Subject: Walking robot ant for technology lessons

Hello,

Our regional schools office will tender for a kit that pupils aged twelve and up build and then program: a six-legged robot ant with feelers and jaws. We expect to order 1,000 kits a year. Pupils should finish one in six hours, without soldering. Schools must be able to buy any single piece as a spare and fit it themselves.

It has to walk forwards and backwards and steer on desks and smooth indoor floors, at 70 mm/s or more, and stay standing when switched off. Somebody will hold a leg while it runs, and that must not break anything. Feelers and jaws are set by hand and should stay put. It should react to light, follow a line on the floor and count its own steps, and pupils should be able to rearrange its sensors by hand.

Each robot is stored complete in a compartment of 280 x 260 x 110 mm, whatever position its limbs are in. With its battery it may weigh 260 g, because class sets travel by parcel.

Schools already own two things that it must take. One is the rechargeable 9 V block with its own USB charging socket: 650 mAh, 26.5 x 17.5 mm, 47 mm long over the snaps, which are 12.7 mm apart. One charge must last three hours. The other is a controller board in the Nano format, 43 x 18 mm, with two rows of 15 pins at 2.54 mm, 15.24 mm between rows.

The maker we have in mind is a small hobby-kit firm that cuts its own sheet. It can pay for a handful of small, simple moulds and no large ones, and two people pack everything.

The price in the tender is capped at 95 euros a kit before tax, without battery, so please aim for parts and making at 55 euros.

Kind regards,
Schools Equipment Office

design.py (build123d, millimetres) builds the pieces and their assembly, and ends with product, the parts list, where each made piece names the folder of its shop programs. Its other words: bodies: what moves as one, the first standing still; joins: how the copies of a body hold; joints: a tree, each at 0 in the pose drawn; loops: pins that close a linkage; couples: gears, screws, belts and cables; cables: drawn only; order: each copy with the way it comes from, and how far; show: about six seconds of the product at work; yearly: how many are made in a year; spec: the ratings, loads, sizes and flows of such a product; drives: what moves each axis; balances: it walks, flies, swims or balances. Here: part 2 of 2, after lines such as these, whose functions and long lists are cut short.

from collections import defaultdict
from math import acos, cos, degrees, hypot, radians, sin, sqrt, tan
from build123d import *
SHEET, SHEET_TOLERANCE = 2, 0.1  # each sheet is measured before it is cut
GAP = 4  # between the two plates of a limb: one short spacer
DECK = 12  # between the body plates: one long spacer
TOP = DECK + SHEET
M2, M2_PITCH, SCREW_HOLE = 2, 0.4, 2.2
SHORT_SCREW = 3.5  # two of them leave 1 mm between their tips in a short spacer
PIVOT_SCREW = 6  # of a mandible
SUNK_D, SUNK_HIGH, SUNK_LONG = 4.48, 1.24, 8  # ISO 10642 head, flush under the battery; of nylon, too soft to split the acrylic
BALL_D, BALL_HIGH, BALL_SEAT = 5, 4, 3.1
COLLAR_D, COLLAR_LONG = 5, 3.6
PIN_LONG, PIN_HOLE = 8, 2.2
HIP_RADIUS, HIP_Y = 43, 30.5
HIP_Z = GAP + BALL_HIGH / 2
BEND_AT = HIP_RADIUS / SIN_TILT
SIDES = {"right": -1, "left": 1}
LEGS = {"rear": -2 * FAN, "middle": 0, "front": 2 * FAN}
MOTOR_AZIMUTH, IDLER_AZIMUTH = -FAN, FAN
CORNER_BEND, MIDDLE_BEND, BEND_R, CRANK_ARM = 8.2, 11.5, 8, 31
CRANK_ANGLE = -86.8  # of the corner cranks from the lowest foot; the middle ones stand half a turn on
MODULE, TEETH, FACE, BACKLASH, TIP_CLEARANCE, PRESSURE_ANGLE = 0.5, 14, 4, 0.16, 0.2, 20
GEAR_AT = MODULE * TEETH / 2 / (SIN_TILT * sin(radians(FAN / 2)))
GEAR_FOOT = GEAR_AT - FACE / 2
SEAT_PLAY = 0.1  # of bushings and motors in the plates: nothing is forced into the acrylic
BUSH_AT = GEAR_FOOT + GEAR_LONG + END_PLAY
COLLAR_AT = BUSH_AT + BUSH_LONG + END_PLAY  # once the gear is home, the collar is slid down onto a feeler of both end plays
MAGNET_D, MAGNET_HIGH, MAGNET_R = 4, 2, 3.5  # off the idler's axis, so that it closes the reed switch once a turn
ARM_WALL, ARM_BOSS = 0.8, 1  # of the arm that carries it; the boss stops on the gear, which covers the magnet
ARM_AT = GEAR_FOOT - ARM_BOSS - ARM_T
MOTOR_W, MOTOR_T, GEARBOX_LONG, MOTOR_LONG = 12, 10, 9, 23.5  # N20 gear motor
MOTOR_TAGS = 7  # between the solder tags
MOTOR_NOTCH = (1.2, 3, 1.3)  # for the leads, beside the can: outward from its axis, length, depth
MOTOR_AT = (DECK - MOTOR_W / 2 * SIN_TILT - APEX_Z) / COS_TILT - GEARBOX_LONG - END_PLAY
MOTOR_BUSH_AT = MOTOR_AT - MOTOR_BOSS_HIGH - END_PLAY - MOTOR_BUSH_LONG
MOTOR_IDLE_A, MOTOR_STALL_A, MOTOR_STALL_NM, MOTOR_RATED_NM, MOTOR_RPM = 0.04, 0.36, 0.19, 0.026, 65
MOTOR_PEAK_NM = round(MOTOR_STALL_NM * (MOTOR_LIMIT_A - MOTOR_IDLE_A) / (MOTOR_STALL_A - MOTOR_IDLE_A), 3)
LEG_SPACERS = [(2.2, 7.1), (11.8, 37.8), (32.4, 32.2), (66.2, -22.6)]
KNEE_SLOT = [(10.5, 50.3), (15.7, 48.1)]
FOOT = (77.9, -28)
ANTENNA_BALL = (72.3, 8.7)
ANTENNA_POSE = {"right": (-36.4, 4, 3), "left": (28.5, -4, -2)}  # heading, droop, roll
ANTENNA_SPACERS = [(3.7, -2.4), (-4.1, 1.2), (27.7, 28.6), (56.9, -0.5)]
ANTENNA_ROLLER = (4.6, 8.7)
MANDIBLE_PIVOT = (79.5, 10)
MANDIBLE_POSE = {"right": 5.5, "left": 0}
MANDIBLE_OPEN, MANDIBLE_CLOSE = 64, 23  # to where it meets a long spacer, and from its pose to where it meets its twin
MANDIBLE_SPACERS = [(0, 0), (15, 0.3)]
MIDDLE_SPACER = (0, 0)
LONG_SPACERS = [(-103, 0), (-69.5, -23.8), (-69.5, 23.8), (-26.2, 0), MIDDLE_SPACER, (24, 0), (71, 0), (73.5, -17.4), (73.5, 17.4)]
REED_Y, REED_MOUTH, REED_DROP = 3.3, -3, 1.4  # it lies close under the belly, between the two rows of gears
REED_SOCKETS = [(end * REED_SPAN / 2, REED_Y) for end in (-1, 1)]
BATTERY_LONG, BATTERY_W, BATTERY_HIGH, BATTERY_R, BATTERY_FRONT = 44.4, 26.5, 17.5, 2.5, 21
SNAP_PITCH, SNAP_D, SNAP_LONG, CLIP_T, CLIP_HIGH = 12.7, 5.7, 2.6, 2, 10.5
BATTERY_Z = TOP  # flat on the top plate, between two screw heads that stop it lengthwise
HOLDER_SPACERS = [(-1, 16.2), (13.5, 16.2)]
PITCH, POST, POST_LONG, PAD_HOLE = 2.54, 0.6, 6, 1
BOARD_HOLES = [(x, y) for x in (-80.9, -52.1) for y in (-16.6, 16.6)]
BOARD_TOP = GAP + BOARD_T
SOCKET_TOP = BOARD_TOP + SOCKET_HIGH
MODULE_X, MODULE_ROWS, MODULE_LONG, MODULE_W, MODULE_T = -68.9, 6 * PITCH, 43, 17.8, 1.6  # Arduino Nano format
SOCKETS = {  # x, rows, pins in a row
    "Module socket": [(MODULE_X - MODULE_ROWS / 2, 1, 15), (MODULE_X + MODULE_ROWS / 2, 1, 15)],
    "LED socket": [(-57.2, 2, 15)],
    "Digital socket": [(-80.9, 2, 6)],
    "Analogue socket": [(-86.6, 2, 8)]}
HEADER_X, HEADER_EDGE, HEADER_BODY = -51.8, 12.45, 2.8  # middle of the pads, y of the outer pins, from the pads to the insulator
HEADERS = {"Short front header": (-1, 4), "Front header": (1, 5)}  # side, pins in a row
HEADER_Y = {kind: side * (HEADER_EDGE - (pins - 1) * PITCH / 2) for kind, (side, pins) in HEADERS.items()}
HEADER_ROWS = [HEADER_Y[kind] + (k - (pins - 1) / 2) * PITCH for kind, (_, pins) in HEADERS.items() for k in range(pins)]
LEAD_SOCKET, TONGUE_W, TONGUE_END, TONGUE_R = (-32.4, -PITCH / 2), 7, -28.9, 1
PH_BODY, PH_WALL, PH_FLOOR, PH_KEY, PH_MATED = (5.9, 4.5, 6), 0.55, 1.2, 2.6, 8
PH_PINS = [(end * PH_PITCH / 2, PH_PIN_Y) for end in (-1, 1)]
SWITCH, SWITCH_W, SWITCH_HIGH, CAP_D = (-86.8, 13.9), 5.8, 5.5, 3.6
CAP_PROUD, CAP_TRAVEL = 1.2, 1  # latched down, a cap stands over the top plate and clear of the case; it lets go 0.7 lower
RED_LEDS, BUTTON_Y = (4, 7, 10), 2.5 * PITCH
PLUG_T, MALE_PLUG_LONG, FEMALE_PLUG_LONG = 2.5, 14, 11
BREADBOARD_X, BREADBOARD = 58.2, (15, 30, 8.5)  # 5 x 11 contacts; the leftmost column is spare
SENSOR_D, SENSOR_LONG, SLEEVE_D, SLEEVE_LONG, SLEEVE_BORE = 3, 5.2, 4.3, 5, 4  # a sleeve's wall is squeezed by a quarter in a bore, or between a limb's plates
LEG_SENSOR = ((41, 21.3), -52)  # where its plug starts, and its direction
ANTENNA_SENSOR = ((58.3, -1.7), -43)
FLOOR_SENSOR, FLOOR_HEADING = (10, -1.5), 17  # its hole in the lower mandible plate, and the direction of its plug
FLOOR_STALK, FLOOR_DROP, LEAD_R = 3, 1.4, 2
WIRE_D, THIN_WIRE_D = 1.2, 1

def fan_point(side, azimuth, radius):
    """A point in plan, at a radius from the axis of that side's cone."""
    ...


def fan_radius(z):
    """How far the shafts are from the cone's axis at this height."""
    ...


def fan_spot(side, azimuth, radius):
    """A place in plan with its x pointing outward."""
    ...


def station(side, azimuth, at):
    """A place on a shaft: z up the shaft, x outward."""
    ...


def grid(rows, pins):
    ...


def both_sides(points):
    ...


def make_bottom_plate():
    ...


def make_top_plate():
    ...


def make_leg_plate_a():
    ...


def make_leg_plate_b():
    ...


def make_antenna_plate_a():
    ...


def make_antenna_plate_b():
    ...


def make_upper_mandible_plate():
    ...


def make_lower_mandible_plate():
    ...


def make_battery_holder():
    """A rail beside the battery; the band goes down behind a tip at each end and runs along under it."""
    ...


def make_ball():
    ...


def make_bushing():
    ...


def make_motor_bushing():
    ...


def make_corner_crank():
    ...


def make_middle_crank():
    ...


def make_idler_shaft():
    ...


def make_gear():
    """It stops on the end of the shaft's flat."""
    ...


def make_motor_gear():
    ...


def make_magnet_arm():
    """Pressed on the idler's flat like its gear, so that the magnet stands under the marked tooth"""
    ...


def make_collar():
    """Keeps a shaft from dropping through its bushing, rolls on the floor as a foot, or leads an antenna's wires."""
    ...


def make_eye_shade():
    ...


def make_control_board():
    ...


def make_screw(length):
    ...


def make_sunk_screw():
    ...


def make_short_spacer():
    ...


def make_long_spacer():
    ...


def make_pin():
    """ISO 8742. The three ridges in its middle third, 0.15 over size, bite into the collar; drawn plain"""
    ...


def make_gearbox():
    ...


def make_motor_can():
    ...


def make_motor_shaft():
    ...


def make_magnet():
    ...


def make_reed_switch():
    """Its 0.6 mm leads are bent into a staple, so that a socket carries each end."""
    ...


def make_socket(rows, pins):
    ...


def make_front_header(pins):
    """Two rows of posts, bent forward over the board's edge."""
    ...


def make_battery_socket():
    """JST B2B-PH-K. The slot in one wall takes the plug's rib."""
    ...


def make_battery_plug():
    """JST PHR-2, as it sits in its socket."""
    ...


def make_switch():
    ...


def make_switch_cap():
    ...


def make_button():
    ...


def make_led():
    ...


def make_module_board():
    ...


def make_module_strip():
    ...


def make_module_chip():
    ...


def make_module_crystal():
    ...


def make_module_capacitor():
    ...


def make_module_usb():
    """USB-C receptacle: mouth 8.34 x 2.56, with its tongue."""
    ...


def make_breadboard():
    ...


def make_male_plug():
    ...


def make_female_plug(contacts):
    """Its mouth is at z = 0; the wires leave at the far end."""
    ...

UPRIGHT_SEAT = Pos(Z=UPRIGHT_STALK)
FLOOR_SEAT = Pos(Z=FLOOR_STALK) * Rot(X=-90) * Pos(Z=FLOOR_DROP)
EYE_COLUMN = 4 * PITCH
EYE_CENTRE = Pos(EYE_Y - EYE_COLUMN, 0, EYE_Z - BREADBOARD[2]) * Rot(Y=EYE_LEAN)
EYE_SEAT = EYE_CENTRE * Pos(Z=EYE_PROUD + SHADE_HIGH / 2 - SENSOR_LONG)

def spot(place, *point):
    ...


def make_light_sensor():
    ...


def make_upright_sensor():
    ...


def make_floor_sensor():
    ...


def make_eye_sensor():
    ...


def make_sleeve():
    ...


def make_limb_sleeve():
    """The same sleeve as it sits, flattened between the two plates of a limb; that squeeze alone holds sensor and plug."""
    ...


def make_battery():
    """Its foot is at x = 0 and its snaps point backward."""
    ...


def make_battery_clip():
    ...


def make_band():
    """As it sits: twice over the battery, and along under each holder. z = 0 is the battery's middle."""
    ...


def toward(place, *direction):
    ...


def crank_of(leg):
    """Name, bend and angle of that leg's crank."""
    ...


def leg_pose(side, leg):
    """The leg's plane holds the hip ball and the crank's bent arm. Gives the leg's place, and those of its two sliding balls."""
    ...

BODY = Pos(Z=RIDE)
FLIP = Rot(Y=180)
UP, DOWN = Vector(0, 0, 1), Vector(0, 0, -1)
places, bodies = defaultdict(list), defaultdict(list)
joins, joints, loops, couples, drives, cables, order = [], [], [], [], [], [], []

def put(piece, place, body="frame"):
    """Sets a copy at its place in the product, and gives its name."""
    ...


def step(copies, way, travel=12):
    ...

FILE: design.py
def group(name, steps, way=None, travel=12, path=None):
    return [{"group": name, "steps": steps}, {"put": [f"@{name}"], "path": path} if path else step(f"@{name}", way, travel)]


def screws_at(place, points, z, length=SHORT_SCREW, body="frame", up=False):
    return [put(f"Screw M2x{length}", place * Pos(x, y, z) * (FLIP if up else Pos()), body) for x, y in points]


def spacers_at(place, points, z, body="frame"):
    return [put("Short spacer", place * Pos(x, y, z), body) for x, y in points]


def sleeved_sensor(piece, place, seat, body="frame", cover="Sleeve"):
    """A sensor in its shrink sleeve: their names, and the steps that join them."""
    eye, sleeve = put(piece, place, body), put(cover, place * seat, body)
    joins.append([sleeve, eye, "press"])  # shrunk on by heat
    return eye, sleeve, [{"put": [eye]}, step(sleeve, toward(place * seat, 0, 0, 1))]


def plugged_sensor(piece, mouth, seat, body, cover="Sleeve"):
    eye, sleeve, steps = sleeved_sensor(piece, mouth, seat, body, cover)
    plug = put("Female plug", mouth, body)
    joins.append([eye, plug, "press"])
    return sleeve, [*steps, step(plug, toward(mouth, 0, 0, -1))]


def plug_mouth(limb, start, heading):
    """The mouth of a plug that lies flat between a limb's plates."""
    return limb * Pos(*start) * Rot(Z=heading) * Pos(X=FEMALE_PLUG_LONG) * Rot(Y=90) * Rot(Z=-90)


def roller(limb, point, body):
    pin, collar = put("Pin", limb * Pos(*point, -PIN_LONG / 2), body), put("Collar", limb * Pos(*point, -COLLAR_LONG / 2), body)
    joins.append([collar, pin, "press"])
    return [{"put": [pin]}, step(collar, toward(limb, 0, 0, 1))]


def twin_plates(body, kind, limb, spacers, face, rolling, mouth):
    """Two plates on four spacers. Gives the steps that put spacers, roller and sensor on the first; then the one on the side face, which closes the limb, and its screws."""
    plate = {1: put(f"{kind} plate A", limb * Pos(Z=GAP / 2), body), -1: put(f"{kind} plate B", limb * FLIP * Pos(Z=GAP / 2), body)}
    screws = {way: screws_at(limb, spacers, way * (GAP / 2 + SHEET), body=body, up=way < 0) for way in (1, -1)}
    normal = toward(limb, 0, 0, face)
    half = [{"put": [plate[-face]]}, step(spacers_at(limb, spacers, -GAP / 2, body), normal), step(screws[-face], -normal), *group(f"{body} roller", rolling, normal)]
    if mouth:
        half += group(f"{body} sensor", plugged_sensor("Light sensor", mouth, Pos(), body, "Limb sleeve")[1], normal)
    return half, plate[face], screws[face]


# Bottom plate with its spacers, control board and breadboard.
# A long spacer takes a 6 mm screw from below and an 8 mm one from above: two of 8 mm would meet
bottom = put("Bottom plate", BODY * Pos(Z=-SHEET))
order += [{"put": [bottom]}, step([put("Long spacer", BODY * Pos(*p)) for p in LONG_SPACERS], UP), step(spacers_at(BODY, BOARD_HOLES, 0), UP),
          step(screws_at(BODY, LONG_SPACERS, -SHEET, 6, up=True) + screws_at(BODY, BOARD_HOLES, -SHEET, up=True), DOWN)]
board = put("Control board", BODY * Pos(Z=GAP))
ON_BOARD = BODY * Pos(Z=BOARD_TOP)
sockets = {kind: [put(kind, ON_BOARD * Pos(X=x)) for x, _, _ in rows] for kind, rows in SOCKETS.items()}
headers = {side: put(kind, ON_BOARD * Pos(HEADER_X, HEADER_Y[kind])) for kind, (side, _) in HEADERS.items()}
AT_LEAD = ON_BOARD * Pos(*LEAD_SOCKET)
battery_socket = put("Battery socket", AT_LEAD)
soldered = [*(s for kind in sockets.values() for s in kind), *headers.values(), battery_socket]
board_steps = [{"put": [board]}, *(step(part, UP) for part in soldered)]
for x, y in both_sides([SWITCH]):
    soldered.append(put("Switch", ON_BOARD * Pos(x, y)))
    joins.append([cap := put("Switch cap", ON_BOARD * Pos(x, y, SWITCH_HIGH + CAP_TRAVEL)), soldered[-1], "press"])
    board_steps += [step(soldered[-1], UP), step(cap, UP)]
joins += [[part, board, "solder"] for part in soldered]
order += [*group("control board", board_steps, UP), step(screws_at(ON_BOARD, BOARD_HOLES, 0), UP)]
header_mouths = [ON_BOARD * Pos(HEADER_X + HEADER_BODY + PITCH, y, PITCH) * Rot(Y=-90) for y in HEADER_ROWS]
for mouth in header_mouths:
    joins.append([plug := put("Female plug", mouth), headers[1 if mouth.position.Y > 0 else -1], "press"])
    order.append({"put": [plug], "path": [(POST_LONG + 0.5, 0, 0), UP * 15]})
breadboard = put("Breadboard", BODY * Pos(BREADBOARD_X, PITCH / 2))
joins.append([breadboard, bottom, "glue"])  # by its adhesive back
order.append(step(breadboard, UP))
reed_mouths = {name: [BODY * Pos(x, side * y, REED_MOUTH) * Rot(X=180) for x, y in REED_SOCKETS] for name, side in SIDES.items()}
for name, side in SIDES.items():
    plugs, reed = [put("Reed socket", mouth) for mouth in reed_mouths[name]], put("Reed switch", BODY * Pos(0, side * REED_Y, REED_MOUTH) * Rot(X=180))
    joins += [join for plug in plugs for join in ([plug, bottom, "press"], [reed, plug, "press"])]
    order += [step(plugs, UP, 20), step(reed, DOWN)]

# Mandibles: the pivot screw from below pinches each to the bottom plate, and turns with it; its locking patch keeps the pinch as set
mandible_mouths = {}
for name, side in SIDES.items():
    body, middle = f"{name} mandible", SHEET + GAP / 2
    pivot = BODY * Pos(MANDIBLE_PIVOT[0], side * MANDIBLE_PIVOT[1]) * Rot(Z=side * MANDIBLE_POSE[name])
    holes = [(x, side * y) for x, y in MANDIBLE_SPACERS]
    lower, upper = (put(f"{kind} mandible plate", pivot * Pos(Z=z) * Rot(X=90 - side * 90) * Pos(Z=-SHEET / 2), body)
                    for kind, z in (("Lower", SHEET / 2), ("Upper", GAP + 1.5 * SHEET)))
    over_hole = pivot * Pos(FLOOR_SENSOR[0], side * FLOOR_SENSOR[1], middle) * Rot(Z=side * FLOOR_HEADING)
    mandible_mouths[name] = plug_mouth(over_hole, (-FEMALE_PLUG_LONG - FLOOR_STALK, 0), 0)
    sleeve, steps = plugged_sensor("Floor sensor", mandible_mouths[name], FLOOR_SEAT, body)
    joins.append([sleeve, lower, "press"])  # it looks down through the lower plate
    order += group(body, [{"put": [lower]}, step(spacers_at(pivot, holes, SHEET, body), UP), step(screws_at(pivot, holes[1:], 0, body=body, up=True), DOWN),
                          *group(f"{body} sensor", steps, UP), step(upper, UP), step(screws_at(pivot, holes, 2 * middle, body=body), UP)], UP, 20)
    order.append(step(put("Pivot screw", pivot * Pos(Z=-SHEET) * FLIP, body), DOWN))
    joints.append({"name": body, "type": "hinge", "on": "frame", "moves": body, "at": pivot.position, "axis": UP * side,
                   "range": [-MANDIBLE_CLOSE, MANDIBLE_OPEN - MANDIBLE_POSE[name]], "holds_by": [lower, bottom]})

# Top plate with six spacers, the two motors and the eight bushings. These stand loose in it on their shoulders,
# so the body is closed upside down; its nine screws then trap them between the plates.
top = put("Top plate", BODY * Pos(Z=DECK))
top_holes = both_sides([*HOLDER_SPACERS, ANTENNA_BALL])
top_steps = [{"put": [top]}, step(spacers_at(BODY, top_holes, TOP), UP), step(screws_at(BODY, top_holes, DECK, up=True), DOWN)]
FOLLOWER_ANGLE = 180 / TEETH - CRANK_ANGLE  # of motor gears and idlers: a tooth faces a gap
motors = {name: BODY * station(side, MOTOR_AZIMUTH, MOTOR_AT) for name, side in SIDES.items()}
motor_shafts = {}
for name, motor in motors.items():
    gearbox, can, motor_shafts[name] = put("Gearbox", motor), put("Motor can", motor), put("Motor shaft", motor * Rot(Z=FOLLOWER_ANGLE), f"{name} motor")
    top_steps.append(step([gearbox, can, motor_shafts[name]], toward(motor, 0, 0, -1), 25))
    joints.append({"name": f"{name} motor", "type": "hinge", "on": "frame", "moves": f"{name} motor", "at": motor.position, "axis": toward(motor, 0, 0, 1)})
    drives.append({"joint": f"{name} motor", "by": [gearbox, motor_shafts[name]], "rated": MOTOR_RATED_NM, "peak": MOTOR_PEAK_NM, "speed": 6 * MOTOR_RPM, "brake": False})
SHAFTS = {**LEGS, "idler": IDLER_AZIMUTH}
for seat in (BODY * station(side, azimuth, BUSH_AT) for side in SIDES.values() for azimuth in SHAFTS.values()):
    top_steps.append(step(put("Bushing", seat), toward(seat, 0, 0, -1), 25))
top_screws = screws_at(BODY, [p for p in LONG_SPACERS if p != MIDDLE_SPACER], TOP, 8) + [put("Sunk screw", BODY * Pos(*MIDDLE_SPACER, TOP))]
order += [*group("top plate", top_steps, UP, 35), step(top_screws, UP)]

# Shafts and gears: rear leg, motor, middle leg, idler, front leg
for name, side in SIDES.items():
    gears, from_below = {}, toward(motors[name], 0, 0, -1)
    pinion = put("Motor gear", BODY * station(side, MOTOR_AZIMUTH, GEAR_FOOT) * Rot(Z=FOLLOWER_ANGLE), f"{name} motor")
    joins.append([pinion, motor_shafts[name], "press"])
    order += [step(put("Motor bushing", BODY * station(side, MOTOR_AZIMUTH, MOTOR_BUSH_AT)), from_below), step(pinion, from_below, 9)]
    for shaft_of, azimuth in SHAFTS.items():
        idler = shaft_of == "idler"
        body = f"{name} idler" if idler else f"{name} {shaft_of} crank"
        axis = BODY * station(side, azimuth, 0) * Rot(Z=FOLLOWER_ANGLE if idler else crank_of(shaft_of)[2])
        along = toward(axis, 0, 0, 1)
        shaft = put("Idler shaft", axis * Pos(Z=ARM_AT), body) if idler else put(crank_of(shaft_of)[0], axis * Pos(Z=BEND_AT), body)
        collar, gears[shaft_of] = put("Collar", axis * Pos(Z=COLLAR_AT), body), put("Gear", axis * Pos(Z=GEAR_FOOT), body)
        joins += [[collar, shaft, "press"], [gears[shaft_of], shaft, "press"]]
        order += [*group(body, [{"put": [shaft]}, step(collar, -along, 36)], along, 36), step(gears[shaft_of], -along)]
        if idler:
            arm, magnet = put("Magnet arm", axis * Pos(Z=ARM_AT), body), put("Magnet", axis * Pos(MAGNET_R, 0, ARM_AT + ARM_WALL), body)
            joins += [[arm, shaft, "press"], [magnet, arm, "press"]]
            order += group(f"{name} magnet arm", [{"put": [arm]}, step(magnet, along)], -along, 6)
        joints.append({"name": body, "type": "hinge", "on": "frame", "moves": body, "at": spot(axis, 0, 0, GEAR_AT), "axis": along})
    couples += [{"follows": f"{name} {follows}", "drive": f"{name} {drive}", "ratio": -1, "between": between} for follows, drive, between in (
        ("rear crank", "motor", [gears["rear"], pinion]), ("middle crank", "motor", [gears["middle"], pinion]),
        ("idler", "middle crank", [gears["idler"], gears["middle"]]), ("front crank", "idler", [gears["front"], gears["idler"]]))]

# Antennae
antenna_balls = both_sides([ANTENNA_BALL])
antenna_ball_names = [put("Ball", BODY * Pos(*ball, TOP + HIP_Z)) for ball in antenna_balls]
order += [step(antenna_ball_names, UP), step(screws_at(BODY, antenna_balls, TOP + GAP + BALL_HIGH, 6), UP)]
antennae = {}
for (name, side), ball, ball_name in zip(SIDES.items(), antenna_balls, antenna_ball_names):
    body, (heading, droop, roll) = f"{name} antenna", ANTENNA_POSE[name]
    antennae[name] = limb = BODY * Pos(*ball, TOP + HIP_Z) * Rot(Z=heading) * Rot(Y=droop) * Rot(X=90 + roll)
    half, closing, screws = twin_plates(body, "Antenna", limb, ANTENNA_SPACERS, -side, roller(limb, ANTENNA_ROLLER, body), plug_mouth(limb, *ANTENNA_SENSOR))
    normal, away = toward(limb, 0, 0, -side), toward(limb, 20, 60, 0)
    order += [*group(f"{body} half", half, path=[normal * -0.8, away]), {"put": [closing], "path": [normal * 2.3, away]}, step(screws, normal, 5)]
    joints.append({"name": body, "type": "ball", "on": "frame", "moves": body, "at": limb.position, "axis": toward(limb, 1, 0, 0),
                   "range": {"tilt": [droop - 13, droop + 40], "lean": [-25, 25], "turn": [-6 - roll, 6 - roll]}, "holds_by": [closing, ball_name]})  # both plates squeeze it

# Legs. Each is closed lying flat on the bench, with its three balls in their seats. It is then slid onto its crank, and held by one screw from below.
legs = {}
for name, side in SIDES.items():
    for leg, azimuth in LEGS.items():
        body, hip = f"{name} {leg} leg", [fan_point(side, azimuth, HIP_RADIUS)]
        limb, *balls = (BODY * place for place in leg_pose(side, leg))
        legs[name, leg], normal, along = limb, toward(limb, 0, 0, 1), toward(balls[0], 0, 0, 1)
        joints.append({"name": f"{name} {leg} hip", "type": "ball", "on": "frame", "moves": body, "at": limb.position, "axis": UP,
                       "range": {"tilt": [-5, 5], "lean": [-5, 5], "turn": [-52, 3] if leg == "middle" else [-2, 37]}})  # as far as the crank takes it
        hip_steps = [{"put": spacers_at(BODY, hip, 0)}, step(put("Ball", BODY * Pos(*hip[0], HIP_Z)), UP), step(screws_at(BODY, hip, GAP + BALL_HIGH, 6), UP)]
        sliding = []
        for kind, ball in zip(("thigh", "knee"), balls):
            sliding.append(put("Ball", ball, slider := f"{name} {leg} {kind} ball"))
            joints.append({"name": slider, "type": "turn-slide", "on": f"{name} {leg} crank", "moves": slider, "at": ball.position, "axis": along, "range": [-1.5, 1.5]})
            loops.append({"between": [body, slider], "at": ball.position, "axis": normal})
        loops[-1].update(type="slot", along=(spot(limb, *KNEE_SLOT[1], 0) - spot(limb, *KNEE_SLOT[0], 0)).normalized())
        foot = f"{name} {leg} roller"
        joints.append({"name": foot, "type": "hinge", "on": body, "moves": foot, "at": spot(limb, *FOOT, 0), "axis": normal})
        half, closing, screws = twin_plates(body, "Leg", limb, LEG_SPACERS, 1, roller(limb, FOOT, foot), None if leg == "middle" else plug_mouth(limb, *LEG_SENSOR))
        order += group(body, [*half, *group(f"{name} {leg} hip", hip_steps, normal), step(sliding, normal), step(closing, normal), step(screws, normal)], along, CRANK_ARM)
        order.append(step(screws_at(BODY, hip, -SHEET, up=True), DOWN))


# Breadboard: five rows from back to front, ten columns from right to left
def contact_pair(row, y):
    return BODY * Pos(BREADBOARD_X + (row - 2) * PITCH, y, BREADBOARD[2]) * Rot(Z=90)


ribbon_plugs = [contact_pair(2, k * 2 * PITCH) for k in range(-2, 3)]
leg_plugs = {(name, leg): contact_pair(1, side * k * PITCH) for name, side in SIDES.items() for leg, k in (("rear", 4), ("front", 2))}
mandible_plugs = {name: contact_pair(0, side * 3 * PITCH) for name, side in SIDES.items()}
antenna_plugs = {name: contact_pair(4, side * 2 * PITCH) for name, side in SIDES.items()}
for place in [*ribbon_plugs, *leg_plugs.values(), *mandible_plugs.values(), *antenna_plugs.values()]:
    joins.append([plug := put("Male plug", place), breadboard, "press"])
    order.append(step(plug, UP, 25))
for row in (0, 4):
    eye, _, steps = sleeved_sensor("Upright sensor", contact_pair(row, 0), UPRIGHT_SEAT)
    joins.append([eye, breadboard, "press"])
    order += group(f"upright sensor {row}", steps, UP, 25)
for name, side in SIDES.items():
    place = contact_pair(3, side * EYE_COLUMN) * Rot(Z=90 - side * 90)
    eye, sleeve, steps = sleeved_sensor("Eye sensor", place, EYE_SEAT * Pos(Z=-SLEEVE_LONG / 2))
    shade = put("Eye shade", place * EYE_CENTRE)
    joins += [[eye, breadboard, "press"], [shade, sleeve, "press"]]
    order += group(f"{name} eye", [*steps, step(shade, toward(place * EYE_CENTRE, 0, 0, 1))], UP, 25)

# Battery
holders = [put("Battery holder", BODY * Pos(Z=TOP + GAP + SHEET / 2) * Rot(X=90 - side * 90) * Pos(Z=-SHEET / 2)) for side in SIDES.values()]
BATTERY = BODY * Pos(Z=BATTERY_Z + BATTERY_HIGH / 2)
CLIP = BATTERY * Pos(X=BATTERY_FRONT - BATTERY_LONG - SNAP_LONG)
battery, clip, band = put("Battery", BATTERY * Pos(X=BATTERY_FRONT)), put("Battery clip", CLIP), put("Band", BATTERY)
joins.append([clip, battery, "press"])  # by its two press studs
joins.append([battery_plug := put("Battery plug", AT_LEAD), battery_socket, "press"])
joins += [[band, part, "tie"] for part in (battery, *holders)]  # not knotted, but stretched over the battery and hooked on the holders
order += [*({"put": [holder], "path": [UP * 0.5, (0, -side * 6, 0), UP * 60]} for holder, side in zip(holders, SIDES.values())),
          step(screws_at(BODY, both_sides(HOLDER_SPACERS), TOP + GAP + SHEET), UP),
          step(battery_plug, UP, 20), *group("battery", [{"put": [battery]}, step(clip, (-1, 0, 0))], UP, 60), {"put": [band], "in_place": "tied"}]

# LEDs, buttons and controller module
IN_SOCKET = BODY * Pos(Z=SOCKET_TOP)
leds = [put("Red LED" if k in RED_LEDS else "Blue LED", IN_SOCKET * Pos(SOCKETS["LED socket"][0][0], y)) for k, (_, y) in enumerate(grid(1, 15))]
buttons = [put("Button", IN_SOCKET * Pos(SOCKETS["Digital socket"][0][0], side * BUTTON_Y)) for side in SIDES.values()]
strips = [put("Module strip", IN_SOCKET * Pos(X=x)) for x, _, _ in SOCKETS["Module socket"]]
ON_MODULE = IN_SOCKET * Pos(MODULE_X, 0, PITCH + MODULE_T)
module = [put("Module board", ON_MODULE * Pos(Z=-MODULE_T)), *strips, put("Module chip", ON_MODULE * Pos(Y=-2.5) * Rot(Z=45)),
          put("Module crystal", ON_MODULE * Pos(4, -9.3)), put("Module USB socket", ON_MODULE * Pos(Y=MODULE_LONG / 2 + 1.3)),
          *(put("Module capacitor", ON_MODULE * Pos(x, y)) for x in (-4, 0, 4) for y in (-16.5, -13.5, 8, 11.5))]
joins += [*([led, sockets["LED socket"][0], "press"] for led in leds), *([button, sockets["Digital socket"][0], "press"] for button in buttons),
          *([strip, socket, "press"] for strip, socket in zip(strips, sockets["Module socket"]))]
order += [step(leds, UP), step(buttons, UP), step(module, UP)]

# Supply: 9 V from the battery's keyed plug passes a 0.5 A resettable fuse, a transistor that the power switch turns on, and a diode against wrong polarity.
# From there a regulator makes 6 V (1 A) for the double H-bridge (1 A each), and the module makes 5 V (0.1 A) for LEDs, buttons and reed switches.
# Each motor hangs on one bridge, by its pair from a front header; the bridge limits it to 0.15 A, and walking takes 0.07 A.
# Each reed switch has a pair to the headers' outer pins: an input, and 5 V through 470 ohms, as each button has. It closes once a step,
# at the same place of its side's legs, so that the controller can hold the sides half a step apart. There is no brake and no stop button.
# The ten-wire ribbon takes the eight analogue pins to ten columns of the breadboard, from right to left A7 A6 A4 A5 A5 A3 A3 A2 A0 A1.
# Each light sensor bridges two neighbouring columns, and two on the same columns face opposite ways: on each side, from outside in,
# rear leg and eye, mandible, front leg and antenna; in the middle the two upright ones. One is read at its collector, on that pin's
# pull-up, with its emitter's pin low and the others open; two in series are compared at the pin between them
COLOURS = {"brown": "#b07850", "red": "#d8282c", "orange": "#f08c1e", "yellow": "#f2d81c", "green": "#34b44a",
           "blue": "#1c5cd0", "violet": "#8434b0", "grey": "#b4b4b0", "white": "#f0f0ec", "black": "#202020"}
WIRE_PAIRS = {("right", "rear"): ("brown", "red"), ("right", "front"): ("orange", "yellow"), ("left", "front"): ("violet", "grey"), ("left", "rear"): ("white", "black"),
              ("right", "mandible"): ("orange", "red"), ("left", "mandible"): ("white", "grey"), ("right", "antenna"): ("yellow", "green"), ("left", "antenna"): ("blue", "violet")}
WIRE_BEND = 3.2  # diameters
RIBBON_LOOP, PAIR_LOOP, LOOP_X = 30, 26.6, 46.2  # tops of the loops over the head, and where they go down
FAN_OUT_X = -23  # from here the wires spread to their plugs on the front headers
MOTOR_LEAD_TURN, REED_LANE_Z = 24.3, 11.3  # the radius at which a motor's leads turn back; the reed switches' leads cross over the others


def on(body, place, *points):
    return [(body, spot(place, *point)) for point in points]


def plug_tail(body, mouth, way, straight):
    """Into the back of a socket plug, at one of its two contacts."""
    return on(body, mouth, *[(way * PITCH / 2, 0, -FEMALE_PLUG_LONG - z) for z in (straight, -1)])


def wire(colour, corners, d=WIRE_D, radius=None):
    """A wire along straight runs with rounded corners."""
    runs = [b - a for (_, a), (_, b) in zip(corners, corners[1:])]
    wanted = [0, *((radius or WIRE_BEND * d) * tan(radians(a.get_angle(b)) / 2) for a, b in zip(runs, runs[1:])), 0]
    room = [min(1, run.length / (a + b + 0.01)) for run, a, b in zip(runs, wanted, wanted[1:])]
    cut = [w * min(room[max(k - 1, 0):k + 1]) for k, w in enumerate(wanted)]
    through = []
    for k, run in enumerate(runs):
        (first, a), (second, b), way = corners[k], corners[k + 1], run.normalized()
        ends = [[first, a + way * cut[k], way], [second, b - way * cut[k + 1], way]]
        through += ends if run.length - cut[k] - cut[k + 1] > 0.5 else [ends[k == len(runs) - 1]]
    cables.append({"d": d, "finish": f"{COLOURS[colour]} plastic", "through": through})


def from_breadboard(place, k, height):
    """Up out of a plug: k = 0 is its right pin, 1 its left."""
    return on("frame", place, *[((k - 0.5) * PITCH, 0, z) for z in (MALE_PLUG_LONG - 1, height - BREADBOARD[2])])


def header_height(k):
    return BOARD_TOP + (k + 0.5) * PITCH


def to_header(plug, k, lane):
    """Back along the thorax at y = lane, and into the lower (k = 0) or upper contact of that plug."""
    return on("frame", BODY, (FAN_OUT_X, lane, header_height(k))) + plug_tail("frame", header_mouths[plug], 2 * k - 1, 4)


for n, colour in enumerate(COLOURS):
    pair, k = divmod(n, 2)
    lane, plug = ((-6.7, 2), (-5.4, 3), (5.4, 4), (6.7, 5), (8, 6))[pair]
    y = (n - 4.5) * PITCH
    wire(colour, from_breadboard(ribbon_plugs[pair], k, RIBBON_LOOP) + on("frame", BODY, (LOOP_X, 0.72 * y, RIBBON_LOOP), (LOOP_X, lane, header_height(k)))
         + to_header(plug, k, lane), radius=6)

for name, side in SIDES.items():
    for k, way in enumerate((-1, 1)):
        beside = way * side * -0.65  # the two wires of a pair lie side by side between a limb's plates
        for leg, end in (("front", 1), ("rear", -1)):
            limb, body, start = legs[name, leg], f"{name} {leg} leg", from_breadboard(leg_plugs[name, leg], k, PAIR_LOOP)
            y, z = start[0][1].Y * 0.8, 3.6 - end * 0.7 + k * 1.3
            run = [(LOOP_X + 2, y, PAIR_LOOP), (LOOP_X + 2, side * 5.8, z), (end * 26, side * 5.8, z), (end * (23.5 + k), side * 13.4, 10.4)]
            wire(WIRE_PAIRS[name, leg][k], start + on("frame", BODY, *run)
                 + on(body, limb, *[(u, v, beside) for u, v in ((-5, 4.4), (5.4, 4.4), (16.3, 46), (32.6, 28.2))]) + plug_tail(body, plug_mouth(limb, *LEG_SENSOR), way, 3.5))
        start, z = from_breadboard(mandible_plugs[name], k, PAIR_LOOP), 9.5 + k * 1.4
        wire(WIRE_PAIRS[name, "mandible"][k], start + on("frame", BODY, (LOOP_X, side * 11 + way * 0.7, PAIR_LOOP), (LOOP_X, side * 11.3 + way * 0.7, z), (53, side * 13.8, z), (66.5, side * 13.6, z))
             + plug_tail(f"{name} mandible", mandible_mouths[name], -way, 3))
        limb, body = antennae[name], f"{name} antenna"
        wire(WIRE_PAIRS[name, "antenna"][k], from_breadboard(antenna_plugs[name], k, PAIR_LOOP)
             + on(body, limb, *[(u, v, -way * 0.65) for u, v in ((-1, 5.2), (8.5, 5.2), (30, 37), (49.5 + way, 9.5 + way))], (55.6 + way * 1.9, 0.8 + way * 2, 0))
             + plug_tail(body, plug_mouth(limb, *ANTENNA_SENSOR), -way * 1.25, 0)[1:])
        lead, notch = side * (MOTOR_T + THIN_WIRE_D + SEAT_PLAY) / 2, fan_radius(DECK + SHEET / 2) + MOTOR_NOTCH[0] + way * 0.55
        wire(("black", "red")[k], on("frame", motors[name], (way * MOTOR_TAGS / 2, side * 0.7, MOTOR_LONG + 0.7), (way * 0.6, lead + side * 2.2, MOTOR_LONG + 0.7))
             + on("frame", BODY * fan_spot(side, MOTOR_AZIMUTH, 0), (notch, lead, TOP + 2), (notch, lead, header_height(k)), (MOTOR_LEAD_TURN, lead, header_height(k)))
             + to_header(1 if side < 0 else -2, k, side * 9.3), THIN_WIRE_D)
        mouth, y = reed_mouths[name][k], side * (REED_Y + k * 1.2)
        wire("black", on("frame", mouth, (0, 0, 1 - FEMALE_PLUG_LONG), (0, 0, REED_MOUTH - REED_LANE_Z))
             + on("frame", BODY, (-14 + 10 * k, y, REED_LANE_Z), (-20 + k, y, REED_LANE_Z), (-26 + k, side * (10 + k * 1.1), REED_LANE_Z))
             + plug_tail("frame", header_mouths[0 if side < 0 else -1], 2 * k - 1, 4), THIN_WIRE_D)

for k, colour in enumerate(("black", "red")):
    x, y, top_z = CLIP.position.X - CLIP_T / 2, 0.7 - 1.4 * k, BATTERY_Z + (BATTERY_HIGH + CLIP_HIGH) / 2
    wire(colour, on("frame", BODY, (x, y + 4, top_z), (x, y + 4, top_z + 4.2), (x - 8, y + 6.5, top_z + 4.2), (x - 8, y + 6.5, TOP + 11))
         + on("frame", AT_LEAD, *[(*PH_PINS[k], PH_MATED + z) for z in (4, -1)]), 1.3)

if __name__ == "__main__":
    def copies(name, piece):
        return [place * piece for place in places[name]]

    assembly = Compound(children=[
        *copies("Bottom plate", make_bottom_plate()),  # Bottom plate
        *copies("Top plate", make_top_plate()),  # Top plate
        *copies("Leg plate A", make_leg_plate_a()),  # Leg plate A
        *copies("Leg plate B", make_leg_plate_b()),  # Leg plate B
        *copies("Antenna plate A", make_antenna_plate_a()),  # Antenna plate A
        *copies("Antenna plate B", make_antenna_plate_b()),  # Antenna plate B
        *copies("Upper mandible plate", make_upper_mandible_plate()),  # Upper mandible plate
        *copies("Lower mandible plate", make_lower_mandible_plate()),  # Lower mandible plate
        *copies("Battery holder", make_battery_holder()),  # Battery holder
        *copies("Ball", make_ball()),  # Ball
        *copies("Bushing", make_bushing()),  # Bushing
        *copies("Motor bushing", make_motor_bushing()),  # Motor bushing
        *copies("Corner crank", make_corner_crank()),  # Corner crank
        *copies("Middle crank", make_middle_crank()),  # Middle crank
        *copies("Idler shaft", make_idler_shaft()),  # Idler shaft
        *copies("Gear", make_gear()),  # Gear
        *copies("Motor gear", make_motor_gear()),  # Motor gear
        *copies("Magnet arm", make_magnet_arm()),  # Magnet arm
        *copies("Collar", make_collar()),  # Collar
        *copies("Eye shade", make_eye_shade()),  # Eye shade
        *copies("Control board", make_control_board()),  # Control board
        *copies("Screw M2x3.5", make_screw(SHORT_SCREW)),  # Screw M2x3.5
        *copies("Screw M2x6", make_screw(6)),  # Screw M2x6
        *copies("Screw M2x8", make_screw(8)),  # Screw M2x8
        *copies("Pivot screw", make_screw(PIVOT_SCREW)),  # Pivot screw
        *copies("Sunk screw", make_sunk_screw()),  # Sunk screw
        *copies("Short spacer", make_short_spacer()),  # Short spacer
        *copies("Long spacer", make_long_spacer()),  # Long spacer
        *copies("Pin", make_pin()),  # Pin
        *copies("Gearbox", make_gearbox()),  # Gearbox
        *copies("Motor can", make_motor_can()),  # Motor can
        *copies("Motor shaft", make_motor_shaft()),  # Motor shaft
        *copies("Magnet", make_magnet()),  # Magnet
        *copies("Reed switch", make_reed_switch()),  # Reed switch
        *copies("Module socket", make_socket(*SOCKETS["Module socket"][0][1:])),  # Module socket
        *copies("LED socket", make_socket(*SOCKETS["LED socket"][0][1:])),  # LED socket
        *copies("Digital socket", make_socket(*SOCKETS["Digital socket"][0][1:])),  # Digital socket
        *copies("Analogue socket", make_socket(*SOCKETS["Analogue socket"][0][1:])),  # Analogue socket
        *copies("Front header", make_front_header(HEADERS["Front header"][1])),  # Front header
        *copies("Short front header", make_front_header(HEADERS["Short front header"][1])),  # Short front header
        *copies("Battery socket", make_battery_socket()),  # Battery socket
        *copies("Battery plug", make_battery_plug()),  # Battery plug
        *copies("Switch", make_switch()),  # Switch
        *copies("Switch cap", make_switch_cap()),  # Switch cap
        *copies("Button", make_button()),  # Button
        *copies("Blue LED", make_led()),  # Blue LED
        *copies("Red LED", make_led()),  # Red LED
        *copies("Module board", make_module_board()),  # Module board
        *copies("Module strip", make_module_strip()),  # Module strip
        *copies("Module chip", make_module_chip()),  # Module chip
        *copies("Module crystal", make_module_crystal()),  # Module crystal
        *copies("Module capacitor", make_module_capacitor()),  # Module capacitor
        *copies("Module USB socket", make_module_usb()),  # Module USB socket
        *copies("Breadboard", make_breadboard()),  # Breadboard
        *copies("Male plug", make_male_plug()),  # Male plug
        *copies("Female plug", make_female_plug(2)),  # Female plug
        *copies("Reed socket", make_female_plug(1)),  # Reed socket
        *copies("Light sensor", make_light_sensor()),  # Light sensor
        *copies("Upright sensor", make_upright_sensor()),  # Upright sensor
        *copies("Floor sensor", make_floor_sensor()),  # Floor sensor
        *copies("Eye sensor", make_eye_sensor()),  # Eye sensor
        *copies("Sleeve", make_sleeve()),  # Sleeve
        *copies("Limb sleeve", make_limb_sleeve()),  # Limb sleeve
        *copies("Battery", make_battery()),  # Battery
        *copies("Battery clip", make_battery_clip()),  # Battery clip
        *copies("Band", make_band()),  # Band
    ])


def made(name, material, finish):
    return {name: {"folder": name.lower().replace(" ", "_"), "material": material, "finish": finish}}


def bought(what, finish, material, grams=None, **more):
    return {"bought": what, "finish": finish, "material": material, **({"grams": grams} if grams else {}), **more}


def thread(male, start, end):
    return [{"male": male, "d": M2, "pitch": M2_PITCH, "from": [0, 0, start], "to": [0, 0, end]}]


BLACK = "black plastic"
MOTOR = "N20 gear motor 6 V 210:1 65 rpm 0.36 A stalled"
CONTROLLER = "LGT8F328P Nano controller module 32 MHz 5 V with USB-C"
PHOTOTRANSISTOR = "phototransistor 3 mm 5 V"
product = {
    "name": "Six-legged robot ant",
    "yearly": 1000,
    "pieces": {
        **{k: v for name in ("Bottom plate", "Top plate", "Leg plate A", "Leg plate B", "Antenna plate A", "Antenna plate B",
                              "Upper mandible plate", "Lower mandible plate", "Battery holder")
           for k, v in made(name, "acrylic", BLACK).items()},
        **made("Ball", "brass C360", "brass"),
        **made("Bushing", "brass C360", "brass"),
        **made("Motor bushing", "brass C360", "brass"),
        **made("Corner crank", "stainless spring steel 301", "stainless steel"),
        **made("Middle crank", "stainless spring steel 301", "stainless steel"),
        **made("Idler shaft", "stainless spring steel 301", "stainless steel"),
        **made("Gear", "acetal (POM)", "white plastic"),
        **made("Motor gear", "acetal (POM)", "white plastic"),
        **made("Magnet arm", "acetal (POM)", "white plastic"),
        **made("Collar", "HDPE", "white plastic"),
        **made("Eye shade", "silicone", "black rubber"),
        **made("Control board", "FR4", BLACK),
        **{f"Screw M2x{length}": bought(f"button head socket screw M2x{length}", "blackened steel", "steel", threads=thread(True, 0, -length))
           for length in (SHORT_SCREW, 6, 8)},
        "Pivot screw": bought(f"button head socket screw M2x{PIVOT_SCREW} with locking patch", "blackened steel", "steel", threads=thread(True, 0, -PIVOT_SCREW)),
        "Short spacer": bought("ribbed brass standoff M2, 4 long", "brass", "brass", threads=thread(False, 0, GAP)),
        "Long spacer": bought("hexagon nylon standoff M2, 12 long", BLACK, "PA6", threads=thread(False, 0, DECK)),
        "Pin": bought("centre-grooved pin 2 x 8 (ISO 8742)", "stainless steel", "steel"),
        "Sunk screw": bought("nylon countersunk socket screw M2x8", BLACK, "PA6", threads=thread(True, -SUNK_HIGH, -SUNK_LONG)),
        "Gearbox": bought(MOTOR, "brass", "brass", 3.5),
        "Motor can": bought(MOTOR, "zinc steel", "steel", 6),
        "Motor shaft": bought(MOTOR, "stainless steel", "steel", 0.6),
        "Magnet": bought("neodymium disc magnet 4 x 2, N42, magnetised along its axis", "chrome", "steel", 0.19),
        "Reed switch": bought("reed switch 2.5 x 15 with 0.6 mm leads, 10 to 15 AT, 0.5 A", "clear", "glass", 0.2),
        "Module socket": bought("socket strip 1 x 15, pitch 2.54", BLACK, "PBT-GF30", 1.2),
        "LED socket": bought("socket strip 2 x 15, pitch 2.54", BLACK, "PBT-GF30", 2.3),
        "Digital socket": bought("socket strip 2 x 6, pitch 2.54", BLACK, "PBT-GF30", 0.9),
        "Analogue socket": bought("socket strip 2 x 8, pitch 2.54", BLACK, "PBT-GF30", 1.2),
        "Front header": bought("right-angle pin header 2 x 5, pitch 2.54", BLACK, "PBT-GF30", 0.75),
        "Short front header": bought("right-angle pin header 2 x 4, pitch 2.54", BLACK, "PBT-GF30", 0.6),
        "Battery socket": bought("keyed board connector JST B2B-PH-K, 2 pins, 2 A", "white plastic", "PA6", 0.15),
        "Battery plug": bought("keyed plug JST PHR-2, 2 contacts, 2 A", "white plastic", "PA6", 0.1),
        "Switch": bought("latching push switch 5.8 x 5.8, 6 pins, 30 V 0.1 A", BLACK, "PA6", 0.4),
        "Switch cap": bought("push-on cap 3.6 for a 2 x 2 stem", "#d8402a plastic", "ABS", 0.05),
        "Button": bought("tactile button 4.5 x 4.5, 12 V 50 mA", BLACK, "PA6", 0.15),
        "Blue LED": bought("LED 2 x 3 x 4 blue 3 V 2 mA", "#2468f0 plastic", "PC", 0.1),
        "Red LED": bought("LED 2 x 3 x 4 red 2 V 2 mA", "#d81828 plastic", "PC", 0.1),
        "Module board": bought(CONTROLLER, "#6a3a9a plastic", "FR4", 3),
        "Module strip": bought(CONTROLLER, BLACK, "PBT-GF30", 0.9),
        "Module chip": bought(CONTROLLER, "dark grey plastic", "PBT-GF30", 0.2),
        "Module crystal": bought(CONTROLLER, "stainless steel", "steel", 0.03),
        "Module capacitor": bought(CONTROLLER, "#d8d0c0 plastic", "glass", 0.01),
        "Module USB socket": bought(CONTROLLER, "stainless steel", "steel", 0.7),
        "Breadboard": bought("mini breadboard 55 contacts, self-adhesive", BLACK, "ABS", 4),
        "Male plug": bought("jumper plug 2 pins, pitch 2.54", BLACK, "PA6", 0.35),
        "Female plug": bought("jumper socket 2 contacts, pitch 2.54", BLACK, "PA6", 0.3),
        "Reed socket": bought("jumper socket 1 contact, pitch 2.54", BLACK, "PA6", 0.15),
        "Light sensor": bought(f"{PHOTOTRANSISTOR}, leads cut", "clear", "PC", 0.1),
        "Upright sensor": bought(f"{PHOTOTRANSISTOR}, long leads", "clear", "PC", 0.15),
        "Floor sensor": bought(f"{PHOTOTRANSISTOR}, leads bent down", "clear", "PC", 0.1),
        "Eye sensor": bought(f"{PHOTOTRANSISTOR}, long leads bent outward", "clear", "PC", 0.15),
        "Sleeve": bought("heat-shrink tube 3 mm, wall 0.65 as shrunk", "black rubber", "rubber", 0.03),
        "Limb sleeve": bought("heat-shrink tube 3 mm, wall 0.65 as shrunk, between plates", "black rubber", "rubber", 0.03),
        "Battery": bought("9 V lithium-ion block battery 650 mAh with USB charger, protection and thermistor", "#262628 plastic", "ABS", 22),
        "Battery clip": bought("9 V battery snap clip", BLACK, "ABS", 1.5),
        "Band": bought("elastic band 40 mm", "dark grey rubber", "rubber", 0.2),
    },
    "bodies": dict(bodies),
    "joins": joins,
    "joints": joints,
    "loops": loops,
    "couples": couples,
    "drives": drives,
    "cables": cables,
    "order": order,
    "balances": True,  # it walks by lifting three feet at a time, and also stands without power
    "show": [{"move": {"left motor": -1080, "right motor": 1080}, "seconds": 3.5, "steady": True},
             {"move": {"left motor": -1440, "right motor": 720}, "seconds": 1.5, "steady": True},
             {"move": {"left mandible": 35, "right mandible": 30, "left antenna.tilt": 20, "right antenna.tilt": 25}, "seconds": 0.6},
             {"move": {"left mandible": 0, "right mandible": 0, "left antenna.tilt": 0, "right antenna.tilt": 0}, "seconds": 0.6}],
    "spec": {"grams": 232, "volts": 9, "run_hours": 3},  # with the battery
}
